We supply drive components to makers of robot arms, wearable robots and small automation, who build them into their own joints.
We need a flat strain wave (harmonic) gear reducer, size 14, that goes between the customer's motor and the moving link.

1. Reduction is 80:1 nominal. State the exact ratio and direction for each way of mounting.
2. Output torque is 6 N m rated, 15 N m at each start and stop, and 38 N m for a moment.
3. At 6 N m out, the motor has 0.11 N m to give.
4. Input speed is 3,500 rpm on average and 8,500 rpm at most.
5. Backlash at the output is under 20 arc seconds.
6. The link has no other bearing. The unit must carry a tilting moment of 37 N m.
7. Joints are crowded: no more than 20 mm thick and 400 g.
8. Customers' housings have a 70 mm H7 bore and eight M3 screws, evenly spaced on a 64 mm circle.
9. Their links have a 49 mm H7 socket, 1.5 mm deep, and eight M3 screws, evenly spaced on a 43 mm circle.
10. Their motor shafts are 11 mm, often hollow for cables, with a flange for four M3 screws on a 17 mm circle. The motor's bearings hold the shaft along its axis.
11. It works in any attitude. Lubricant must not leave, nor dust enter, between the turning output and the housing. The customer's flanges cover the middle of both faces.
12. It arrives lubricated and set, ready to bolt in. Customers differ and won't adjust anything inside.
13. We expect to sell 5,000 a year.
14. This is a premium component: accuracy and life come before price, but waste doesn't. Processes and suppliers are open.

# The design

**What the joint asks of the gear**

1. **Load cases.** Three cases size the unit: 38 N m for a moment, 37 N m of tilt on the output, and endless bending of the flexible gear. That gear sees two waves per motor turn, so 3,500 rpm gives 7,000 a minute and ten million in 24 hours. Its bending stress must therefore stay below the endurance limit.

2. **Ratio.** A flexible gear (flexspline) of 160 teeth runs in a rigid ring (circular spline) of 162. With the flexspline held, the ring turns once in 162 / 2 = 81 motor turns, in the motor's direction. With the ring held, the flexspline turns once in 80, the other way. I hold the flexspline in the housing and let the ring drive the link.

**Getting it flat around an 11 mm shaft**

3. **Hat, not cup.** A cup-shaped flexspline is bolted at its closed end, inside its own 34 mm bore. On a 24 mm screw circle, 38 N m becomes 3,170 N, and the screws crowd the shaft. A hat turns its rim outward to the housing's 64 mm circle, where the force is 38 / 0.032 = 1,190 N. The output bearing then fits round the tube, and the whole stack is 17.5 mm thick.

4. **Tube and diaphragm.** The tube is 34 mm in bore with a 0.24 mm wall. The diaphragm is 0.28 mm thick at the tube and thins to 0.16 mm at 42 mm across, so it bends over its whole width. At 38 N m the tube's shear is 38,000 / (2π × 17.12² × 0.24) = 86 MPa. The diaphragm at 42 mm has 38,000 / (2π × 21² × 0.16) = 86 MPa too, so the two are equally loaded. The wave reverses an estimated 215 MPa against an endurance of about 390 MPa; both are still to be tested. The material is 42CrMo4, tempered before cutting, because a wall this thin would warp in a quench.

**Teeth without backlash**

5. **Mesh.** Module is 0.22. The wave lifts the flexspline 0.2 mm at two opposite places. Its tips (35.5 mm across when round) then reach 0.3 mm past the ring's tips (35.3 mm), and clear them by 0.1 mm on the short axis. The teeth are double arcs with full round roots.

6. **Setting the backlash.** The cam's oval is milled, then gauged and sorted in 0.005 mm steps. One step moves the mesh 0.0025 mm, which over both 12° flanks is 2 × 0.0025 × tan 12° / 17.7 = 12 arc seconds. An unsorted error of 0.01 mm on the radius would give 50 and miss the target.

7. **Wave generator.** At 8,500 rpm the oval needs rolling contact. A bought flexible ball bearing, 24.6 × 34 × 5 mm with 23 balls, is pressed on a C45 cam. The shaft centres the cam and four M3 screws drive it.

**Carrying the link in 7 mm of height**

8. **Crossed rollers.** Between the flexspline's seat and the seal there are 7.25 mm for a bearing. Two rows of 3.5 mm rollers in 90° vees would need 2 × 4.95 = 9.9 mm. One row of 38 rollers, crossed in turn, takes load both ways. Under 37 N m the worst roller carries 37 / (9.5 × 0.0265 × 0.707) = 210 N. On 2.5 mm of contact that is 0.418 √(210 × 206,000 / (2.5 × 1.75)) = 1,300 MPa, against a usual static limit of 4,000.

9. **Roller circle.** At 53 mm it leaves about 1.3 mm of steel between raceway and housing holes, and 1.1 mm between raceway and link threads.

10. **One-piece rings.** A split outer ring would let each customer's screw torque change the preload. Solid rings leave preload to the rollers' grade. Rollers enter through a 5.5 mm radial hole, closed by a pinned plug that is ground together with the raceway. PA6 spacers keep crossed rollers from rubbing.

**Joining, sealing and centring**

11. **Centring.** Each gear has a ground pilot with 0.005 mm of play: 56 mm for the flexspline's rim, 38.5 mm for the circular spline. The circular spline's spigot is 1.4 mm into its seat before the teeth reach each other.

12. **Torque at the link.** 38 N m on the 43 mm circle is 1,770 N. Eight M3 screws at 2 kN each, with friction of 0.15, hold 2,400 N. Four M2.5 screws only hold and clock the circular spline until the link is on.

13. **Grease and dust.** Grease suits any attitude. A double-lip seal, 49 × 58 × 3.5 mm, runs at π × 0.049 × 105 / 60 = 0.27 m/s at most. Two O-rings of 0.6 mm cord, squeezed by a quarter, close the gears' joints with the bearing rings. The unit has no wiring; the host's cables pass through a hollow shaft.

**Making, at 5,000 a year**

- Outer ring: 100Cr6, forged, turned and drilled; raceway induction hardened and ground.
- Inner ring: 100Cr6, turned from tube, then treated likewise. Local hardening leaves the threads tough.
- Loading plug: 100Cr6, turned, hardened, ground with its own outer ring. The two stay a pair.
- Spacers: injection moulded, 190,000 a year, with no undercuts.
- Circular spline: 42CrMo4, turned from tempered tube and broached, so every gap must run clear at the back. Pilots are ground true to the teeth.
- Flexspline: forged hat. Teeth are cut while the wall is thick; it is then thinned on a mandrel and peened.
- Cam: turned, with oval and bore finished in one set-up so that they share an axis.
- Bought: rollers, flexible bearing, seal, O-rings, dowel, screws, grease.

**Assembly and service**

1. Nest the rings. Feed rollers and spacers through the hole.
2. Fit plug and dowel and check preload. The plug has a puller thread and the dowel stands out 1.7 mm, so both can be drawn to change the roller grade.
3. Press in the seal. Fit O-ring, flexspline and four M2 screws from behind; the dowel's end clocks the rim.
4. Press the bearing on a graded cam, grease it, and ease it into the flexspline.
5. Enter the circular spline with its O-ring. Turn the cam until the teeth slide in, line up the holes, and tighten crosswise.
6. Run in; measure backlash and starting torque.

**Verdict on each need**

1. Ratio: met as 80:1 with the link side held; 81:1 in the usual mounting, and sold as nominal 80:1.
2. Torque: link screws hold at 38 N m by the sum above. So do tube and diaphragm, by estimate: shear and wave together make √(215² + 3 × 86²) = 262 MPa, below even the endurance of 390; tooth strength, skipping, buckling and life at 15 N m to be tested.
3. Motor torque: 6 / 81 = 0.074 N m leaves 0.036 for losses, an efficiency of 67%; to be tested.
4. Speed: the flexible bearing's life at 3,500 rpm and heating at 8,500 rpm to be tested.
5. Backlash: to be tested on every unit.
6. Tilt: met, by the roller load above; the worst link screw is pulled by 4 × 37 / (8 × 0.043) = 430 N, against 2 kN of clamping.
7. Size and mass: met, 17.5 mm of the 20 allowed and about 300 g of 400.
8. Housing: met, with a 70 mm h7 pilot and eight 3.5 mm holes on the 64 mm circle. Its screws hold 2,400 N like the link's, against 1,190 N.
9. Link: met for pilot (49 mm h6, standing 2 mm proud) and screws (eight 3.3 mm holes on the 43 mm circle), and by estimate for the socket's floor. Under 38 N m the tube's end moves forward an estimated 0.26 mm. A flexspline 17.3 mm high would come to 17.56 mm, past the front face, and need a recess that the customers' sockets aren't said to have. This one is 17.0 mm high and comes to 17.26, which is 0.24 mm behind the face. The price is 0.3 mm of tooth contact: 3.2 mm at full depth instead of 3.5. The forward movement is to be measured.
10. Shaft: met, with an 11 mm H7 bore and four M3 threads on the 17 mm circle. It must also take the cam's thrust, an estimated 54 N at 38 N m.
11. Sealing: to be tested. The middle stays open until the customer's flanges are on, and nothing but the shaft may enter the 54 mm recess behind the diaphragm.
12. Ready to bolt in: gears and bearing leave the customer nothing to adjust, as graded cams and rollers set them. The cam's depth is set by the customer's shaft, which must hold its face 0.5 mm behind the unit's front face. The tube flares, so this depth affects backlash, and its tolerance must be worked out before release. Only the flexible bearing has grease in the model yet; the fill for teeth and crossed rollers must be fixed and added to the assembly.
13. Volume: these processes suit 5,000 a year.
14. Cost: not costed. Sorting cams and pairing plugs is labour I accept for accuracy.

Thin spots remain, among them 0.5 mm of wall outside the circular spline's counterbores, and 0.75 mm between the link's threads and the spigot's seat. These stay open until the stress in them with the screws tight has been worked out.

design.py (build123d, millimetres) builds the pieces and their assembly, and ends with product, the parts list, where each made piece names the folder of its shop programs. Its other words: bodies: what moves as one, the first standing still; joins: how the copies of a body hold; joints: a tree, each at 0 in the pose drawn; flexible: thin and springy; couples: gears, screws, belts and cables; order: each copy with the way it comes from, and how far; show: about six seconds of the product at work; stands: false if it is held, hung or bolted down; mounted: what a wall, door or bench holds; hosted: borne by the machine named in part_of; bends: pressed aside as the other moves; part_of: the larger machine; yearly: how many are made in a year; spec: the ratings, loads, sizes and flows of such a product; turn: leaves its place by turning; aside: pushed off its place meanwhile.

FILE: design.py
"""Ultra-flat strain wave gear unit, size 14, 80:1, on its own crossed roller bearing."""

import math

from build123d import *


# Every ring is built about z. Heights count from the unit's rear face toward its open front.
UNIT_D = 70  # h7 pilot of outer ring and rim
UNIT_H = 17.5
EDGE = 0.3  # chamfer on outer edges and lead-ins
BREAK = 0.15  # chamfer on hole mouths and thin edges
ROOT = 0.5  # radius in the inside corners of hardened rings
PILOT_PLAY = 0.005  # comes off each spigot and the plug, which are ground like their seats
TAP_DRILL = {2: 1.6, 2.5: 2.05, 3: 2.5}  # ISO metric coarse
TAP_RUN_OUT = 1  # drilled depth under a blind thread

CAM_TURN = -68  # the oval's long axis
OUTPUT_TURN = 5.5

# The host's faces: eight M3 screws hold the unit, eight carry the link, four drive the cam
MOUNT_PCD, MOUNT_HOLE_D = 64, 3.5
MOUNT_HOLES, MOUNT_FIRST = 8, 22.5
OUTPUT_D = 49  # h6 pilot of the link
OUTPUT_PCD, OUTPUT_HOLE_D, OUTPUT_SCREW = 43, 3.3, 3
OUTPUT_SPREAD = 22.5  # a free hole to each side of every spline screw
OUTPUT_THREAD_L = 4.5
CAM_BORE = 11  # H7, for the motor shaft
CAM_PCD, CAM_HOLES, CAM_SCREW = 17, 4, 3

# Gearing. With the rim held, the circular spline turns once in 81 turns of the cam; with the spline held, the rim once in 80.
# The tube flares as it is sprung: it stands out 0.18 at the teeth's rear end and 0.25 at its open end. The teeth are straight along
# their length, and their form takes that flare in: they touch without backlash at the open end on the long axis, and at the rear end
# 23 degrees from it. About 48 teeth share 15 N m. Over the balls they are 0.3 deep in mesh, and entering tips pass 0.02 apart.
MODULE = 0.22
FLEX_TEETH = 160
RING_TEETH = FLEX_TEETH + 2
RATIO = RING_TEETH / (RING_TEETH - FLEX_TEETH)
WAVE = 0.2  # how far the long axis stands out over the balls, and the short axis in
FACE_WIDTH, FLEX_FACE = 4.5, 4.2  # of the circular spline's teeth and of the flexspline's
# Double-arc teeth: a tip arc and a full round root, joined by their common tangent
FLEX_TIP_D, RING_TIP_D = 35.5, 35.3
FLEX_ROOT_D, RING_ROOT_D = 34.52, 36.2
FLEX_ARCS, RING_ARCS = (0.15, 0.15), (0.25, 0.12)  # radii at tip and root
FLANK_ANGLE = 12  # of the tangent
CREST, OVERRUN = 0.06, 0.01  # the tip arcs end this far apart, this far past the turned tips
RING_PHASE = CAM_TURN / RATIO - OUTPUT_TURN  # a gap meets a tooth at each end of the long axis

# The wave reverses 215 MPa in the knee and at the rim, and 185 in the teeth's roots; the steel endures 390 before it is peened.
FLEX_BORE, FLEX_TOP = 34, 17  # 38 N m moves the open end forward by 0.26, and it must stay behind the link
FLEX_WALL, FLEX_FILLET = 0.24, 1.5  # the tube, and the knee from its bore to the diaphragm
DIAPHRAGM_ROOT, DIAPHRAGM, DIAPHRAGM_FLAT_D = 0.28, 0.16, 42  # it thins from the tube outward, and so bends over its whole width
TOOTH_RUN_OUT = 1.5  # taper behind the teeth
RIM_PILOT_D, DIAPHRAGM_TOP = 56, 3.9  # the step up to the diaphragm is the pilot in the outer ring
RIM_H = 2.4
RIM_BORE, RIM_FILLET = 54, 0.5
RIM_SCREW, RIM_SCREW_L, RIM_HEAD_D, RIM_HEAD_H = 2, 4, 4, 1.6  # ISO 7045; flat under the head, so only the pilot centres the rim
RIM_SCREWS, RIM_SCREW_FIRST = 4, 11.25
RIM_SCREW_HOLE_D, RIM_SINK_D, RIM_SINK_L = 2.4, 4.3, 1.7
RIM_THREAD_L = 4

# Crossed roller bearing
OUTER_TOP = 15.5
RACE_D, RACE_Z = 53, 7.8  # the rollers' circle
RACE_GAP = 0.6  # between the rings
RELIEF_W = 0.8  # the grinding wheel's run-out at the root of each vee
INNER_BOTTOM, INNER_SHOULDER = 4.3, 11.3  # clear of the diaphragm and of the seal
INNER_BORE, INNER_CLEAR = 36, 0.5  # clear of the teeth as they pass, and of the knee
INNER_DISH_D, INNER_DISH = 48, 0.3  # the rear face is dished for the diaphragm, which the wave and its thrust draw forward
ROLLERS = 38  # crossed in turn, a spacer after each
ROLLER_D, ROLLER_L, ROLLER_EDGE = 3.5, 3.4, 0.2  # their grade sets the preload
# Closed up, the train has 0.83 of slack. That lets the last spacer in, past one roller at a time; to turn or topple in the raceway it
# would need both saddles' depth, 1.16. Spacers are sorted by their web to hold that slack.
SPACER_D, SPACER_L, SPACER_WEB = 3, 2, 0.84
SPACER_HOLE_D, SPACER_PLAY = 1, 0.05
# Plug and ring are ground together, pinned, so the raceway has no step. Then pin and plug are drawn to load the rollers.
PLUG_D, PLUG_SUNK = 5.5, 0.2
PULLER, PULLER_THREAD_L = 2.5, 2  # the plug's thread for a puller
PLUG_SLOT_L = 0.4  # a driver's slot in line with its vee
PIN_D, PIN_L, PIN_EDGE = 2, 12, 0.2
PIN_PCD, PIN_PLAY = 62, 0.2  # play at each end and in the rim's hole
PIN_PROUD = 1.7  # out of the ring, for a puller to grip; this end clocks the rim, whose blind hole keeps the pin in
PIN_HOLE_L, RIM_PIN_HOLE_D, RIM_PIN_HOLE_L = PIN_L - PIN_PROUD + PIN_PLAY, PIN_D + PIN_PLAY, PIN_PROUD + PIN_PLAY
VEE = ROLLER_D / math.sqrt(2)  # from the rollers' circle to the root of a 90 degree vee
OUTER_BORE, INNER_D = RACE_D + RACE_GAP, RACE_D - RACE_GAP
INNER_TOP = UNIT_H - FACE_WIDTH
PLUG_END = UNIT_D / 2 - PLUG_SUNK
ROLLER_STEP = 360 / ROLLERS
SPACER_TILT = ROLLER_STEP / 2  # a spacer beds on the shortest line between its rollers' axes, which leans and lies inside their circle
SPACER_PCD = RACE_D * math.cos(math.radians(SPACER_TILT)) ** 3
TRAIN_SLACK = ROLLERS * (RACE_D / 2 * math.sin(math.radians(ROLLER_STEP)) - ROLLER_D - SPACER_WEB)
TRAIN_RATIO = (1 - VEE / RACE_D) / 2  # the rollers go round at about half the output's speed

# Circular spline
SPLINE_SCREW, SPLINE_SCREW_L, SPLINE_HEAD_D = 2.5, 5, 4.5  # ISO 4762
SPLINE_SCREWS = 4
COUNTERBORE_D, COUNTERBORE_L = 5, 2.7
SPLINE_SCREW_HOLE_D = 2.7  # ISO 273 fine: these screws clock the spline, so that its free holes stand over their threads
SPLINE_THREAD_L = 4
SPIGOT_D, SPIGOT_L, SPIGOT_SEAT_L = 38.5, 5.4, 5.6  # centres it in the inner ring before the teeth meet
SPIGOT_BORE, RING_LEAD = 36.3, 0.5  # the teeth's rear ends are chamfered from this bore

# Seals
SEAL_D, SEAL_SUNK = 58, 0.4
SEAL_W, SEAL_TIGHT = 3.5, 0.25  # the rubber jacket's oversize is that of DIN 3760
SEAL_POCKETS, SEAL_POCKET_PCD, SEAL_TURN = 12, 54.6, 2.5
SEAL_POCKET_SIZE, SEAL_POCKET_L = (1.4, 3.1), 0.4
RIM_O_RING, SPLINE_O_RING, CORD = 55, 37.5, 0.6
GLAND_L, GLAND_W = 0.45, 0.8  # each O-ring is squeezed by a quarter
GLAND_Z = INNER_TOP - 1.1  # on the spigot, in front of its long land
SEAL_SEAT = OUTER_TOP - SEAL_SUNK - SEAL_W
RIM_SEAT = DIAPHRAGM_TOP + GLAND_L  # the floor of the pilot's seat; the O-ring lies in its corner, on the pilot's end

# Wave generator
CAM_D, CAM_TOP, CAM_WEB = 24.6, 17, 4
CAM_PRESS = 0.015  # stretches the flexible bearing's inner ring by 115 MPa
BEARING_PLAY = 0.02  # its radial play across the diameter, as bought
CAM_LIFT = WAVE + (BEARING_PLAY - CAM_PRESS) / 2  # with the play that the fit leaves
CAM_LONG, CAM_SHORT = CAM_D + CAM_PRESS + 2 * CAM_LIFT, CAM_D + CAM_PRESS - 2 * CAM_LIFT  # milled, not ground
CAM_GRADE = 0.005  # cams are gauged and sorted in these steps, and picked to suit bearing and gears
CAM_LEAD = 0.35  # off the radius, at 30 degrees: the round ring starts on it and is sprung oval
CAM_SHOULDER_D, CAM_SHOULDER_H = 26.6, 0.8
CAM_RECESS_D = 21.5
BEARING_LANDS = (26.3, 32.4)
BEARING_W = 5
BALLS = 23
BALL_D, CAGE_PLAY = 3.5, 0.03
LOAD_ZONE = 35  # the balls within this angle of the long axis press the outer ring out
CAGE_T, CAGE_GRIP = 1.8, 0.7  # radial thickness, and reach past the balls' middle
GREASE_TOP, GREASE_BUMP = 16.7, 0.25
GREASE_L = 4.2
BALL_PCD = sum(BEARING_LANDS) / 2
BALL_Z = CAM_TOP - BEARING_W / 2
CAM_SEAT = CAM_TOP - BEARING_W
CAM_BOTTOM = CAM_SEAT - CAM_SHOULDER_H
CAM_LEAD_L = CAM_LEAD / math.tan(math.radians(30))

MOUNT_ANGLES = [MOUNT_FIRST + k * 360 / MOUNT_HOLES for k in range(MOUNT_HOLES)]
RIM_SCREW_ANGLES = [RIM_SCREW_FIRST + k * 360 / RIM_SCREWS for k in range(RIM_SCREWS)]
SPLINE_SCREW_ANGLES = [k * 360 / SPLINE_SCREWS for k in range(SPLINE_SCREWS)]
OUTPUT_ANGLES = [a + side * OUTPUT_SPREAD for a in SPLINE_SCREW_ANGLES for side in (-1, 1)]
CAM_ANGLES = [k * 360 / CAM_HOLES for k in range(CAM_HOLES)]


def on_circle(d, angles, z=0):
    return [(d / 2 * math.cos(math.radians(a)), d / 2 * math.sin(math.radians(a)), z) for a in angles]


def ring_section(*corners):
    """Half of a ring's cross-section, from corners given as (diameter, height)."""
    with BuildSketch(Plane.XZ) as sketch:
        with BuildLine():
            Polyline(*[(d / 2, z) for d, z in corners], close=True)
        make_face()
    return sketch.sketch


def rims(part, *places):
    """The circular edges at each (diameter, height)."""
    circles = part.edges().filter_by(GeomType.CIRCLE)
    return [e for e in circles if any(abs(2 * e.radius - d) < 1e-3 and abs(e.arc_center.Z - z) < 1e-3 for d, z in places)]


def oval(d):
    """Scale factors that turn a circle of this diameter into the wave generator's oval."""
    return 1 + 2 * CAM_LIFT / d, 1 - 2 * CAM_LIFT / d, 1


def tooth_gap(count, tip_d, root_d, arcs):
    """One gap of an outer or an inner gear, centred on x."""
    tip_r, root_r = arcs
    way, half_pitch = (1 if tip_d > root_d else -1), 180 / count
    normal = Vector(0, -1).rotate(Axis.Z, half_pitch + way * FLANK_ANGLE)  # from the flank into the gap
    rising = normal.rotate(Axis.Z, way * 90)  # along the flank toward the tip
    crest = Vector(tip_d / 2 + way * OVERRUN, -CREST / 2).rotate(Axis.Z, half_pitch)
    foot = Vector(root_d / 2 + way * root_r, 0) - normal * root_r
    drop = (foot - crest).dot(normal)
    shoulder = crest + normal * drop - rising * math.sqrt(drop * (2 * tip_r - drop))
    with BuildSketch(mode=Mode.PRIVATE) as gap:
        with BuildLine():
            flank = [Line(foot, shoulder), TangentArc(shoulder, crest, tangent=rising), Line(crest, (crest.X + way * MODULE, 0))]
            mirror(flank, Plane.XZ)
            ThreePointArc(foot, (root_d / 2, 0), (foot.X, -foot.Y))
        make_face()
    return gap.sketch


def flex_gaps():
    """A tooth stands on x."""
    with BuildSketch(mode=Mode.PRIVATE) as gaps:
        with PolarLocations(0, FLEX_TEETH, 180 / FLEX_TEETH):
            add(tooth_gap(FLEX_TEETH, FLEX_TIP_D, FLEX_ROOT_D, FLEX_ARCS))
    return gaps.sketch


def ring_gaps():
    with BuildSketch(mode=Mode.PRIVATE) as gaps:
        with PolarLocations(0, RING_TEETH, RING_PHASE):
            add(tooth_gap(RING_TEETH, RING_TIP_D, RING_ROOT_D, RING_ARCS))
    return gaps.sketch


def raceway(side):
    """The vee in the outer (1) or the inner (-1) ring."""
    root, neck = RACE_D + side * 2 * VEE, RACE_D + side * (2 * VEE - RELIEF_W)
    low, high = RACE_Z - RELIEF_W / 2, RACE_Z + RELIEF_W / 2
    return ring_section((RACE_D, RACE_Z - VEE), (neck, low), (root, low), (root, high), (neck, high), (RACE_D, RACE_Z + VEE))


def blind_thread(size, length):
    """A tapped hole down from the current locations, plain at its major diameter."""
    CounterSinkHole(size / 2, size / 2 + BREAK, length, 90)
    Hole(TAP_DRILL[size] / 2, length + TAP_RUN_OUT)


def from_behind(places):
    return [Location(place, (180, 0, 0)) for place in places]


def make_outer_ring():
    """The body: outer raceway, seal seat, and the seat of the flexspline's rim."""
    with BuildPart() as ring:
        revolve(ring_section((RIM_PILOT_D, RIM_H), (UNIT_D, RIM_H), (UNIT_D, OUTER_TOP), (SEAL_D, OUTER_TOP), (SEAL_D, SEAL_SEAT),
                        (OUTER_BORE, SEAL_SEAT), (OUTER_BORE, RIM_SEAT), (RIM_PILOT_D, RIM_SEAT)), Axis.Z)
        chamfer(rims(ring, (UNIT_D, RIM_H), (UNIT_D, OUTER_TOP), (SEAL_D, OUTER_TOP), (RIM_PILOT_D, RIM_H)), EDGE)
        fillet(rims(ring, (SEAL_D, SEAL_SEAT)), ROOT)
        fillet(rims(ring, (RIM_PILOT_D, RIM_SEAT)), CORD / 2)
        revolve(raceway(1), Axis.Z, mode=Mode.SUBTRACT)
        with Locations(*on_circle(MOUNT_PCD, MOUNT_ANGLES, OUTER_TOP)):
            CounterSinkHole(MOUNT_HOLE_D / 2, MOUNT_HOLE_D / 2 + BREAK, OUTER_TOP, 90)
        with Locations(*from_behind(on_circle(MOUNT_PCD, RIM_SCREW_ANGLES, RIM_H))):
            blind_thread(RIM_SCREW, RIM_THREAD_L)
        # Loading hole for the rollers, and the seat of its plug's pin
        with Locations(Location((UNIT_D / 2, 0, RACE_Z), (0, 90, 0))):
            CounterSinkHole(PLUG_D / 2, PLUG_D / 2 + EDGE, UNIT_D / 4, 90)
        with Locations(*from_behind(on_circle(PIN_PCD, [0], RIM_H))):
            CounterSinkHole(PIN_D / 2, PIN_D / 2 + BREAK, PIN_HOLE_L, 90)
    return ring.part


def make_inner_ring():
    """The output: inner raceway, seal track, and the threads for the circular spline and the link."""
    seat, dish = INNER_TOP - SPIGOT_SEAT_L, INNER_BOTTOM + INNER_DISH
    with BuildPart() as ring:
        revolve(ring_section((INNER_BORE, dish), (INNER_DISH_D, INNER_BOTTOM), (INNER_D, INNER_BOTTOM), (INNER_D, INNER_SHOULDER),
                        (OUTPUT_D, INNER_SHOULDER), (OUTPUT_D, INNER_TOP), (SPIGOT_D, INNER_TOP), (SPIGOT_D, seat), (INNER_BORE, seat)), Axis.Z)
        chamfer(rims(ring, (INNER_D, INNER_BOTTOM), (OUTPUT_D, INNER_TOP), (SPIGOT_D, INNER_TOP)), EDGE)
        chamfer(rims(ring, (INNER_BORE, dish)), INNER_CLEAR)
        fillet(rims(ring, (OUTPUT_D, INNER_SHOULDER), (SPIGOT_D, seat)), ROOT)
        revolve(raceway(-1), Axis.Z, mode=Mode.SUBTRACT)
        with Locations(*on_circle(OUTPUT_PCD, OUTPUT_ANGLES, INNER_TOP)):
            blind_thread(OUTPUT_SCREW, OUTPUT_THREAD_L)
        with Locations(*on_circle(OUTPUT_PCD, SPLINE_SCREW_ANGLES, INNER_TOP)):
            blind_thread(SPLINE_SCREW, SPLINE_THREAD_L)
    return ring.part


def make_loading_plug():
    """Lies along x. Its tip is a part of the outer raceway, and its ground fit keeps the grease in."""
    with BuildPart() as plug:
        with BuildSketch(Plane.YZ.offset(PLUG_END)):
            with Locations((0, RACE_Z)):
                Circle((PLUG_D - PILOT_PLAY) / 2)
        extrude(amount=OUTER_BORE / 2 - PLUG_END)
        chamfer(plug.edges().sort_by(Axis.X)[-1], EDGE)
        revolve(raceway(1), Axis.Z, mode=Mode.SUBTRACT)
        with Locations(Location((PLUG_END, 0, RACE_Z), (0, 90, 0))):
            blind_thread(PULLER, PULLER_THREAD_L)
            Box(RELIEF_W, PLUG_D, 2 * PLUG_SLOT_L, mode=Mode.SUBTRACT)
        with Locations((PIN_PCD / 2, 0, RACE_Z)):
            Hole(PIN_D / 2)
    return plug.part


def make_spacer():
    """A saddle for each of two crossed rollers, and a hole that keeps grease."""
    seat_r = ROLLER_D / 2 + SPACER_PLAY
    with BuildPart() as spacer:
        Cylinder(SPACER_D / 2, SPACER_L)
        for side, plane in ((1, Plane.XZ), (-1, Plane.YZ)):
            with BuildSketch(plane):
                with Locations((0, side * (SPACER_WEB / 2 + seat_r))):
                    Circle(seat_r)
            extrude(amount=SPACER_D, both=True, mode=Mode.SUBTRACT)
        Hole(SPACER_HOLE_D / 2)
    return spacer.part


def make_circular_spline():
    """The rigid gear, with a spigot behind that carries its O-ring."""
    spigot_d, end = SPIGOT_D - PILOT_PLAY, INNER_TOP - SPIGOT_L
    gland_d, low, high = SPIGOT_D - 2 * GLAND_L, GLAND_Z - GLAND_W / 2, GLAND_Z + GLAND_W / 2
    with BuildPart() as spline:
        revolve(ring_section((SPIGOT_BORE, end), (spigot_d, end), (spigot_d, INNER_TOP), (OUTPUT_D, INNER_TOP), (OUTPUT_D, UNIT_H),
                        (RING_TIP_D, UNIT_H), (RING_TIP_D, INNER_TOP + RING_LEAD), (SPIGOT_BORE, INNER_TOP)), Axis.Z)
        chamfer(rims(spline, (spigot_d, end), (OUTPUT_D, INNER_TOP)), EDGE)
        chamfer(rims(spline, (OUTPUT_D, UNIT_H), (SPIGOT_BORE, end)), BREAK)
        revolve(ring_section((gland_d, low), (SPIGOT_D, low), (SPIGOT_D, high), (gland_d, high)), Axis.Z, mode=Mode.SUBTRACT)
        with Locations(*on_circle(OUTPUT_PCD, OUTPUT_ANGLES, UNIT_H)):
            Hole(OUTPUT_HOLE_D / 2)
        with Locations(*on_circle(OUTPUT_PCD, SPLINE_SCREW_ANGLES, UNIT_H)):
            CounterBoreHole(SPLINE_SCREW_HOLE_D / 2, COUNTERBORE_D / 2, COUNTERBORE_L)
        chamfer(rims(spline, (SPLINE_SCREW_HOLE_D, UNIT_H - COUNTERBORE_L)), BREAK)  # clears the fillet under each head
        extrude(ring_gaps(), amount=UNIT_H, dir=(0, 0, 1), mode=Mode.SUBTRACT)
    return spline.part


def make_flexspline():
    """A hat: toothed tube, diaphragm and rim."""
    tube_d, pilot_d, back = FLEX_BORE + 2 * FLEX_WALL, RIM_PILOT_D - PILOT_PLAY, DIAPHRAGM_TOP - DIAPHRAGM
    band, knee = FLEX_TOP - FLEX_FACE, back + DIAPHRAGM_ROOT
    with BuildPart() as spline:
        revolve(ring_section((RIM_BORE, 0), (UNIT_D, 0), (UNIT_D, RIM_H), (pilot_d, RIM_H), (pilot_d, DIAPHRAGM_TOP),
                        (DIAPHRAGM_FLAT_D, DIAPHRAGM_TOP), (tube_d, knee),
                        (tube_d, band - TOOTH_RUN_OUT), (FLEX_TIP_D, band), (FLEX_TIP_D, FLEX_TOP),
                        (FLEX_BORE, FLEX_TOP), (FLEX_BORE, back), (RIM_BORE, back)), Axis.Z)
        fillet(rims(spline, (tube_d, knee)), FLEX_FILLET - FLEX_WALL)
        fillet(rims(spline, (FLEX_BORE, back)), FLEX_FILLET)
        fillet(rims(spline, (RIM_BORE, back)), RIM_FILLET)
        chamfer(rims(spline, (UNIT_D, 0), (UNIT_D, RIM_H), (RIM_BORE, 0), (FLEX_TIP_D, FLEX_TOP)), EDGE)
        chamfer(rims(spline, (pilot_d, DIAPHRAGM_TOP), (FLEX_BORE, FLEX_TOP)), BREAK)
        with Locations(*from_behind(on_circle(MOUNT_PCD, MOUNT_ANGLES))):
            CounterSinkHole(MOUNT_HOLE_D / 2, MOUNT_HOLE_D / 2 + BREAK, RIM_H, 90)
        with Locations(*from_behind(on_circle(MOUNT_PCD, RIM_SCREW_ANGLES))):
            CounterBoreHole(RIM_SCREW_HOLE_D / 2, RIM_SINK_D / 2, RIM_SINK_L, RIM_H)
        with Locations(*on_circle(PIN_PCD, [0], RIM_H)):
            CounterSinkHole(RIM_PIN_HOLE_D / 2, RIM_PIN_HOLE_D / 2 + EDGE, RIM_PIN_HOLE_L, 90)
        extrude(Pos(Z=FLEX_TOP) * flex_gaps(), amount=FLEX_FACE + TOOTH_RUN_OUT, dir=(0, 0, -1), mode=Mode.SUBTRACT)
    return spline.part


def make_cam():
    """An oval disc whose long axis is x, with a shoulder for the flexible bearing."""
    with BuildPart() as cam:
        with BuildSketch(Plane.XY.offset(CAM_SEAT)):
            Ellipse(CAM_LONG / 2, CAM_SHORT / 2)
        extrude(amount=BEARING_W)
        front = cam.faces().sort_by(Axis.Z)[-1]
        chamfer(front.edges(), CAM_LEAD, CAM_LEAD_L, reference=front)
        with BuildSketch(Plane.XY.offset(CAM_BOTTOM)):
            Circle(CAM_SHOULDER_D / 2)
        extrude(amount=CAM_SHOULDER_H)
        with Locations(*from_behind([(0, 0, CAM_BOTTOM)])):
            CounterBoreHole(CAM_BORE / 2, CAM_RECESS_D / 2, CAM_TOP - CAM_WEB - CAM_BOTTOM)
        chamfer(rims(cam, (CAM_BORE, CAM_TOP), (CAM_BORE, CAM_TOP - CAM_WEB)), BREAK)
        with Locations(*on_circle(CAM_PCD, CAM_ANGLES, CAM_TOP)):
            CounterSinkHole(CAM_SCREW / 2, CAM_SCREW / 2 + BREAK, CAM_WEB, 90)
    return cam.part


def ball_places():
    x, y, _ = oval(BALL_PCD)
    return [(px * x, py * y, z) for px, py, z in on_circle(BALL_PCD, [k * 360 / BALLS for k in range(BALLS)], BALL_Z)]


def flexible_ring(seat_d, land_d):
    with BuildPart() as ring:
        revolve(ring_section((seat_d, CAM_SEAT), (land_d, CAM_SEAT), (land_d, CAM_TOP), (seat_d, CAM_TOP)), Axis.Z)
        fillet(rims(ring, (seat_d, CAM_SEAT), (seat_d, CAM_TOP)), EDGE)
        with Locations((0, 0, BALL_Z)):
            Torus(BALL_PCD / 2, BALL_D / 2 + BEARING_PLAY / 4, mode=Mode.SUBTRACT)
    return ring.part


def make_flexible_inner_ring():
    """Oval, as it sits on the cam."""
    return scale(flexible_ring(CAM_D, BEARING_LANDS[0]), oval(CAM_D), about=(0, 0, 0))


def make_flexible_outer_ring():
    """Drawn round like the flexspline that it lies in; the balls hold both oval"""
    return flexible_ring(FLEX_BORE, BEARING_LANDS[1])


def make_ball():
    with BuildPart() as ball:
        Sphere(BALL_D / 2)
    return ball.part


def cage_band():
    inside, outside, low, high = BALL_PCD - CAGE_T, BALL_PCD + CAGE_T, CAM_SEAT + BREAK, BALL_Z + CAGE_GRIP
    return ring_section((inside, low), (outside, low), (outside, high), (inside, high))


def make_ball_cage():
    """A nylon crown, snapped over the balls from behind."""
    with BuildPart() as cage:
        revolve(cage_band(), Axis.Z)
        with Locations(*ball_places()):
            Sphere(BALL_D / 2 + CAGE_PLAY, mode=Mode.SUBTRACT)
    return cage.part


def make_grease():
    """Packed round balls and cage. It swells over each ball."""
    inner = BEARING_LANDS[0] / 2
    x, y, _ = oval(CAM_D)
    with BuildPart() as grease:
        with BuildSketch(Plane.XY.offset(GREASE_TOP)):
            Circle(BEARING_LANDS[1] / 2 - CAGE_PLAY)
            Ellipse(inner * x, inner * y, mode=Mode.SUBTRACT)
        extrude(amount=-GREASE_L)
        with Locations(*[(px, py, GREASE_TOP + GREASE_BUMP - BALL_D / 2) for px, py, _ in ball_places()]):
            Sphere(BALL_D / 2, arc_size1=50, align=Align.NONE)
        revolve(cage_band(), Axis.Z, mode=Mode.SUBTRACT)
        with Locations(*ball_places()):
            Sphere(BALL_D / 2, mode=Mode.SUBTRACT)
    return grease.part


def make_lip_seal():
    """Type TC. The main lip runs on the inner ring, the dust lip on the circular spline."""
    wall = (SEAL_D + SEAL_TIGHT - OUTPUT_D) / 2
    # Corners as (off the shaft, above the seat)
    face = [(wall, 0.5), (wall, 2.8), (3.9, SEAL_W), (1.7, SEAL_W), (0.8, 2.6)]
    lips = [(0, 2.4), (0, 2.2), (0.7, 1.8), (0.6, 1.3), (0, 0.6), (0.5, 0.1), (1.4, 0.1), (1.7, 0.6), (1.4, 1.1)]
    case = [(1.4, 1.9), (2, 2.5), (3.4, 2.5), (3.4, 0), (wall - 0.5, 0)]
    with BuildPart() as seal:
        revolve(ring_section(*[(OUTPUT_D + 2 * out, SEAL_SEAT + up) for out, up in face + lips + case]), Axis.Z)
        with BuildSketch(Plane.XY.offset(SEAL_SEAT + SEAL_W)):
            with PolarLocations(SEAL_POCKET_PCD / 2, SEAL_POCKETS):
                Rectangle(*SEAL_POCKET_SIZE)
        extrude(amount=-SEAL_POCKET_L, mode=Mode.SUBTRACT)
    return seal.part


def make_o_ring(bore):
    with BuildPart() as ring:
        Torus((bore + CORD) / 2, CORD / 2)
    return ring.part


def make_roller():
    with BuildPart() as roller:
        Cylinder(ROLLER_D / 2, ROLLER_L)
        chamfer(roller.edges().filter_by(GeomType.CIRCLE), ROLLER_EDGE)
    return roller.part


def make_plug_pin():
    with BuildPart() as pin:
        Cylinder(PIN_D / 2, PIN_L, align=(Align.CENTER, Align.CENTER, Align.MIN))
        chamfer(pin.edges().filter_by(GeomType.CIRCLE), PIN_EDGE)
    return pin.part


def make_spline_screw():
    size = SPLINE_SCREW
    with BuildPart() as screw:
        revolve(ring_section((0, -SPLINE_SCREW_L), (size, -SPLINE_SCREW_L), (size, 0), (SPLINE_HEAD_D, 0), (SPLINE_HEAD_D, size), (0, size)), Axis.Z)
        chamfer(rims(screw, (size, -SPLINE_SCREW_L)), EDGE)
        fillet(rims(screw, (SPLINE_HEAD_D, size)), EDGE)
        with BuildSketch(Plane.XY.offset(size)):
            RegularPolygon(1, 6, major_radius=False)  # 2 mm key
        extrude(amount=-0.55 * size, mode=Mode.SUBTRACT)
        revolve(ring_section((0, size / 2), (size, size), (0, size)), Axis.Z, mode=Mode.SUBTRACT)  # the socket's chamfered mouth
    return screw.part


def make_rim_screw():
    size = RIM_SCREW
    with BuildPart() as screw:
        revolve(ring_section((0, -RIM_SCREW_L), (size, -RIM_SCREW_L), (size, 0), (RIM_HEAD_D, 0), (RIM_HEAD_D, RIM_HEAD_H), (0, RIM_HEAD_H)), Axis.Z)
        chamfer(rims(screw, (size, -RIM_SCREW_L)), BREAK)
        fillet(rims(screw, (RIM_HEAD_D, RIM_HEAD_H)), RIM_HEAD_H / 2)
        with BuildSketch(Plane.XY.offset(RIM_HEAD_H)):
            with PolarLocations(0, 2, angular_range=180):
                Rectangle(size, size / 4)  # cross recess, size 0
        extrude(amount=-size / 2, mode=Mode.SUBTRACT)
    return screw.part


CENTRE, FRONT, BACK = [0, 0, UNIT_D / 2], [0, -1, 0], [0, 1, 0]

if __name__ == "__main__":
    fixed = Location(CENTRE, (90, 0, 0))
    output = fixed * Rot(Z=OUTPUT_TURN)
    wave = fixed * Rot(Z=CAM_TURN)
    on_race = Pos(RACE_D / 2, 0, RACE_Z)
    bedded = [Pos(SPACER_PCD / 2, 0, RACE_Z) * Rot(X=side * SPACER_TILT) for side in (1, -1)]
    roller, spacer, ball = make_roller(), make_spacer(), make_ball()
    spline_screw, rim_screw = make_spline_screw(), make_rim_screw()
    assembly = Compound(children=[
        fixed * make_outer_ring(),  # Outer ring-1
        fixed * make_flexspline(),  # Flexspline-1
        fixed * make_loading_plug(),  # Loading plug-1
        fixed * Pos(PIN_PCD / 2, 0, RIM_H - PIN_PROUD) * make_plug_pin(),  # Plug pin-1
        fixed * Rot(Z=SEAL_TURN) * make_lip_seal(),  # Lip seal-1
        fixed * Pos(Z=RIM_SEAT - GLAND_L / 2) * make_o_ring(RIM_O_RING),  # Rim O-ring-1
        *[fixed * place * rim_screw for place in from_behind(on_circle(MOUNT_PCD, RIM_SCREW_ANGLES, RIM_SINK_L))],  # Rim screw
        *[fixed * Rot(Z=(k + 0.5) * ROLLER_STEP) * on_race * Rot(Y=135 + 90 * k) * roller for k in range(ROLLERS)],  # Roller
        *[fixed * Rot(Z=k * ROLLER_STEP) * bedded[k % 2] * Rot(Y=45 + 90 * k) * Rot(X=90) * spacer for k in range(ROLLERS)],  # Spacer
        output * make_inner_ring(),  # Inner ring-1
        output * make_circular_spline(),  # Circular spline-1
        output * Pos(Z=GLAND_Z) * make_o_ring(SPLINE_O_RING),  # Spline O-ring-1
        *[output * Pos(place) * spline_screw for place in on_circle(OUTPUT_PCD, SPLINE_SCREW_ANGLES, UNIT_H - COUNTERBORE_L)],  # Spline screw
        wave * make_cam(),  # Cam-1
        wave * make_flexible_inner_ring(),  # Flexible inner ring-1
        *[wave * Pos(place) * ball for place in ball_places()],  # Ball
        wave * make_ball_cage(),  # Ball cage-1
        wave * make_grease(),  # Grease-1
        fixed * make_flexible_outer_ring(),  # Flexible outer ring-1
    ])


def copies(name, count):
    return [f"{name}-{k + 1}" for k in range(count)]


def closed_up(first, toward):
    """How far the train's members move, from the first one on, when they are pushed together toward one of them."""
    moves = {}
    for k in range(first, len(TRAIN)):
        angle, push = k * ROLLER_STEP / 2, (toward - k) * TRAIN_SLACK / len(TRAIN)
        (x0, z0, _), (x1, z1, _) = on_circle(RACE_D, [angle, angle + math.degrees(2 * push / RACE_D)])
        if abs(push) > 0.05:  # its next neighbours hardly move
            moves[TRAIN[k]] = [x1 - x0, 0, z1 - z0]
    return moves


FLEXIBLE_BEARING = f"flexible ball bearing for strain wave gears, {CAM_D} x {FLEX_BORE} x {BEARING_W}, radial play {BEARING_PLAY}"
TRAIN = [name for pair in zip(copies("Spacer", ROLLERS), copies("Roller", ROLLERS)) for name in pair]
BEARING_PARTS = ["Flexible inner ring-1", "Flexible outer ring-1", "Ball cage-1", "Grease-1", *copies("Ball", BALLS)]
PRESSING_BALLS = [name for k, name in enumerate(copies("Ball", BALLS)) if abs((k * 360 / BALLS + 90) % 180 - 90) < LOAD_ZONE]

product = {
    "name": "Ultra-flat strain wave gear unit, size 14, 80:1",
    "yearly": 5000,
    "pieces": {
        "Outer ring": {"folder": "outer_ring", "material": "bearing steel 100Cr6", "finish": "ground steel"},
        "Inner ring": {"folder": "inner_ring", "material": "bearing steel 100Cr6", "finish": "ground steel"},
        "Loading plug": {"folder": "loading_plug", "material": "bearing steel 100Cr6", "finish": "ground steel"},
        "Spacer": {"folder": "spacer", "material": "PA6", "finish": "white plastic"},
        "Circular spline": {"folder": "circular_spline", "material": "alloy steel 42CrMo4", "finish": "bright steel"},
        "Flexspline": {"folder": "flexspline", "material": "alloy steel 42CrMo4", "finish": "bright steel"},
        "Cam": {"folder": "cam", "material": "steel C45", "finish": "bright steel"},
        "Roller": {"bought": f"cylindrical bearing roller {ROLLER_D} x {ROLLER_L}, graded", "material": "bearing steel", "finish": "ground steel", "grams": 0.25},
        "Plug pin": {"bought": f"ISO2338 {PIN_D}x{PIN_L}"},
        "Lip seal": {"bought": f"rotary shaft seal {OUTPUT_D} x {SEAL_D} x {SEAL_W}, type TC, nbr", "material": "rubber", "finish": "black rubber", "grams": 5},
        "Rim O-ring": {"bought": f"ORING {RIM_O_RING}x{CORD}"},
        "Spline O-ring": {"bought": f"ORING {SPLINE_O_RING}x{CORD}"},
        "Spline screw": {"bought": f"ISO4762 M{SPLINE_SCREW}x{SPLINE_SCREW_L}", "finish": "blackened steel"},
        "Rim screw": {"bought": f"ISO7045 M{RIM_SCREW}x{RIM_SCREW_L}", "finish": "blackened steel"},
        "Flexible inner ring": {"bought": FLEXIBLE_BEARING, "material": "bearing steel", "finish": "ground steel", "grams": 2.4},
        "Flexible outer ring": {"bought": FLEXIBLE_BEARING, "material": "bearing steel", "finish": "ground steel", "grams": 2.9, "flexible": True},
        "Ball": {"bought": FLEXIBLE_BEARING, "material": "bearing steel", "finish": "polished steel", "grams": 0.18},
        "Ball cage": {"bought": FLEXIBLE_BEARING, "material": "PA66", "finish": "#e8dc9a plastic", "grams": 0.25},
        "Grease": {"bought": FLEXIBLE_BEARING, "material": "lithium soap grease", "finish": "#dcd60a plastic", "grams": 0.3},
    },
    "bodies": {
        "housing": ["Outer ring-1"],
        "wave generator": ["Cam-1", "Flexible inner ring-1", "Ball cage-1", "Grease-1", *copies("Ball", BALLS)],
        "output": ["Inner ring-1", "Circular spline-1", "Spline O-ring-1", *copies("Spline screw", SPLINE_SCREWS)],
        "roller train": TRAIN,  # each roller also spins about its own axis
    },
    "joins": [
        ["Plug pin-1", "Outer ring-1", "press"],
        ["Lip seal-1", "Outer ring-1", "press"],
        ["Flexible inner ring-1", "Cam-1", "press"],
    ],
    "joints": [
        # The host's motor shaft carries the cam and sets its depth; the flexible bearing is a push fit in the flexspline
        {"name": "input", "type": "hinge", "on": "housing", "moves": "wave generator", "at": [0, -BALL_Z, UNIT_D / 2], "axis": FRONT, "hosted": True},
        {"name": "output", "type": "hinge", "on": "housing", "moves": "output", "at": [0, -RACE_Z, UNIT_D / 2], "axis": FRONT},
        {"name": "rollers", "type": "hinge", "on": "housing", "moves": "roller train", "at": [0, -RACE_Z, UNIT_D / 2], "axis": FRONT},
    ],
    "couples": [  # cam, balls and outer ring carry the two mesh zones round the standing flexspline
        {"follows": "output", "drive": "input", "ratio": 1 / RATIO, "between": ["Circular spline-1", "Flexspline-1"]},
    ],
    "bends": [["Flexible outer ring-1", name] for name in PRESSING_BALLS],  # the flexspline bends with this ring
    "order": [
        {"put": ["Outer ring-1"]},
        {"put": ["Inner ring-1"], "from": FRONT, "travel": 20},
        # Through the loading hole and round the raceway, the far side first
        *[{"put": [TRAIN[k]], "turn": {"at": CENTRE, "axis": FRONT, "angle": -k * ROLLER_STEP / 2}, "from": [1, 0, 0], "travel": 15}
          for k in sorted(range(1 - ROLLERS, ROLLERS + 1), key=abs, reverse=True) if k not in (0, 1)],
        # The train is closed up to one side for the last roller
        {"put": [TRAIN[1]], "turn": {"at": CENTRE, "axis": FRONT, "angle": -1.8}, "path": [[0.1, 0, -0.8], [15, 0, 0]], "aside": closed_up(2, toward=2)},
        # With the train closed up to both sides, the last spacer is eased in beside one roller and slid home along the other
        {"put": [TRAIN[0]], "path": [[1.1, -1.1, -0.2], [4.9, 0.25, 0.8], [9, 0, 0]], "aside": closed_up(1, toward=ROLLERS)},
        {"put": ["Loading plug-1"], "from": [1, 0, 0], "travel": 15},
        {"put": ["Plug pin-1"], "from": BACK, "travel": 15},
        {"put": ["Lip seal-1"], "from": FRONT, "travel": 10},
        {"put": ["Rim O-ring-1"], "from": BACK, "travel": 5},
        {"put": ["Flexspline-1"], "from": BACK, "travel": 25},
        {"put": copies("Rim screw", RIM_SCREWS), "from": BACK, "travel": 12},  # with thread locker
        {"group": "wave generator", "steps": [
            {"put": ["Cam-1"]},
            {"put": BEARING_PARTS, "from": FRONT, "travel": 10},
        ]},
        {"put": ["@wave generator"], "from": FRONT, "travel": 15},
        # The spigot enters first. Then the cam is turned until the chamfered teeth slide into mesh on the long axis, and the inner ring,
        # which is still free, until the screws' holes line up. The flexspline is oval by now; drawn round, the tips overlap
        {"group": "spline", "steps": [{"put": ["Circular spline-1"]}, {"put": ["Spline O-ring-1"], "from": BACK, "travel": 5}]},
        {"put": ["@spline"], "from": FRONT, "travel": 15},
        {"put": copies("Spline screw", SPLINE_SCREWS), "from": FRONT, "travel": 15},  # with thread locker
    ],
    "show": [
        {"move": {"input": 360, "rollers": 360 / RATIO * TRAIN_RATIO}, "seconds": 2},
        {"move": {"input": 60 * RATIO, "rollers": 60 * TRAIN_RATIO}, "seconds": 4, "steady": True},
    ],
    "stands": False,
    "mounted": ["Outer ring-1", "Flexspline-1"],  # the host's eight screws clamp ring and rim together, and carry the reaction
    "part_of": "robot joint",
    "spec": {
        "size": [UNIT_D, UNIT_H, UNIT_D],
        "grams": 350,
        "mates": [["Outer ring-1", f"PCD {MOUNT_PCD}"], ["Circular spline-1", f"PCD {OUTPUT_PCD}"], ["Cam-1", f"PCD {CAM_PCD}"]],
        "work": [{"drive": "input", "by": "motor", "out": "output", "travel": 360 / RATIO, "newtons": 6000, "rated": 110}],  # N mm, at the rated load
        "loads": [
            {"joint": "output", "newton_metres": 38},  # the most for a moment; 15 at each start and stop
            {"on": "Circular spline-1", "newtons": 370, "way": [0, 0, -1], "at": [0, -RACE_Z - 100, UNIT_D / 2]},  # 37 N m of tilt
        ],
    },
}
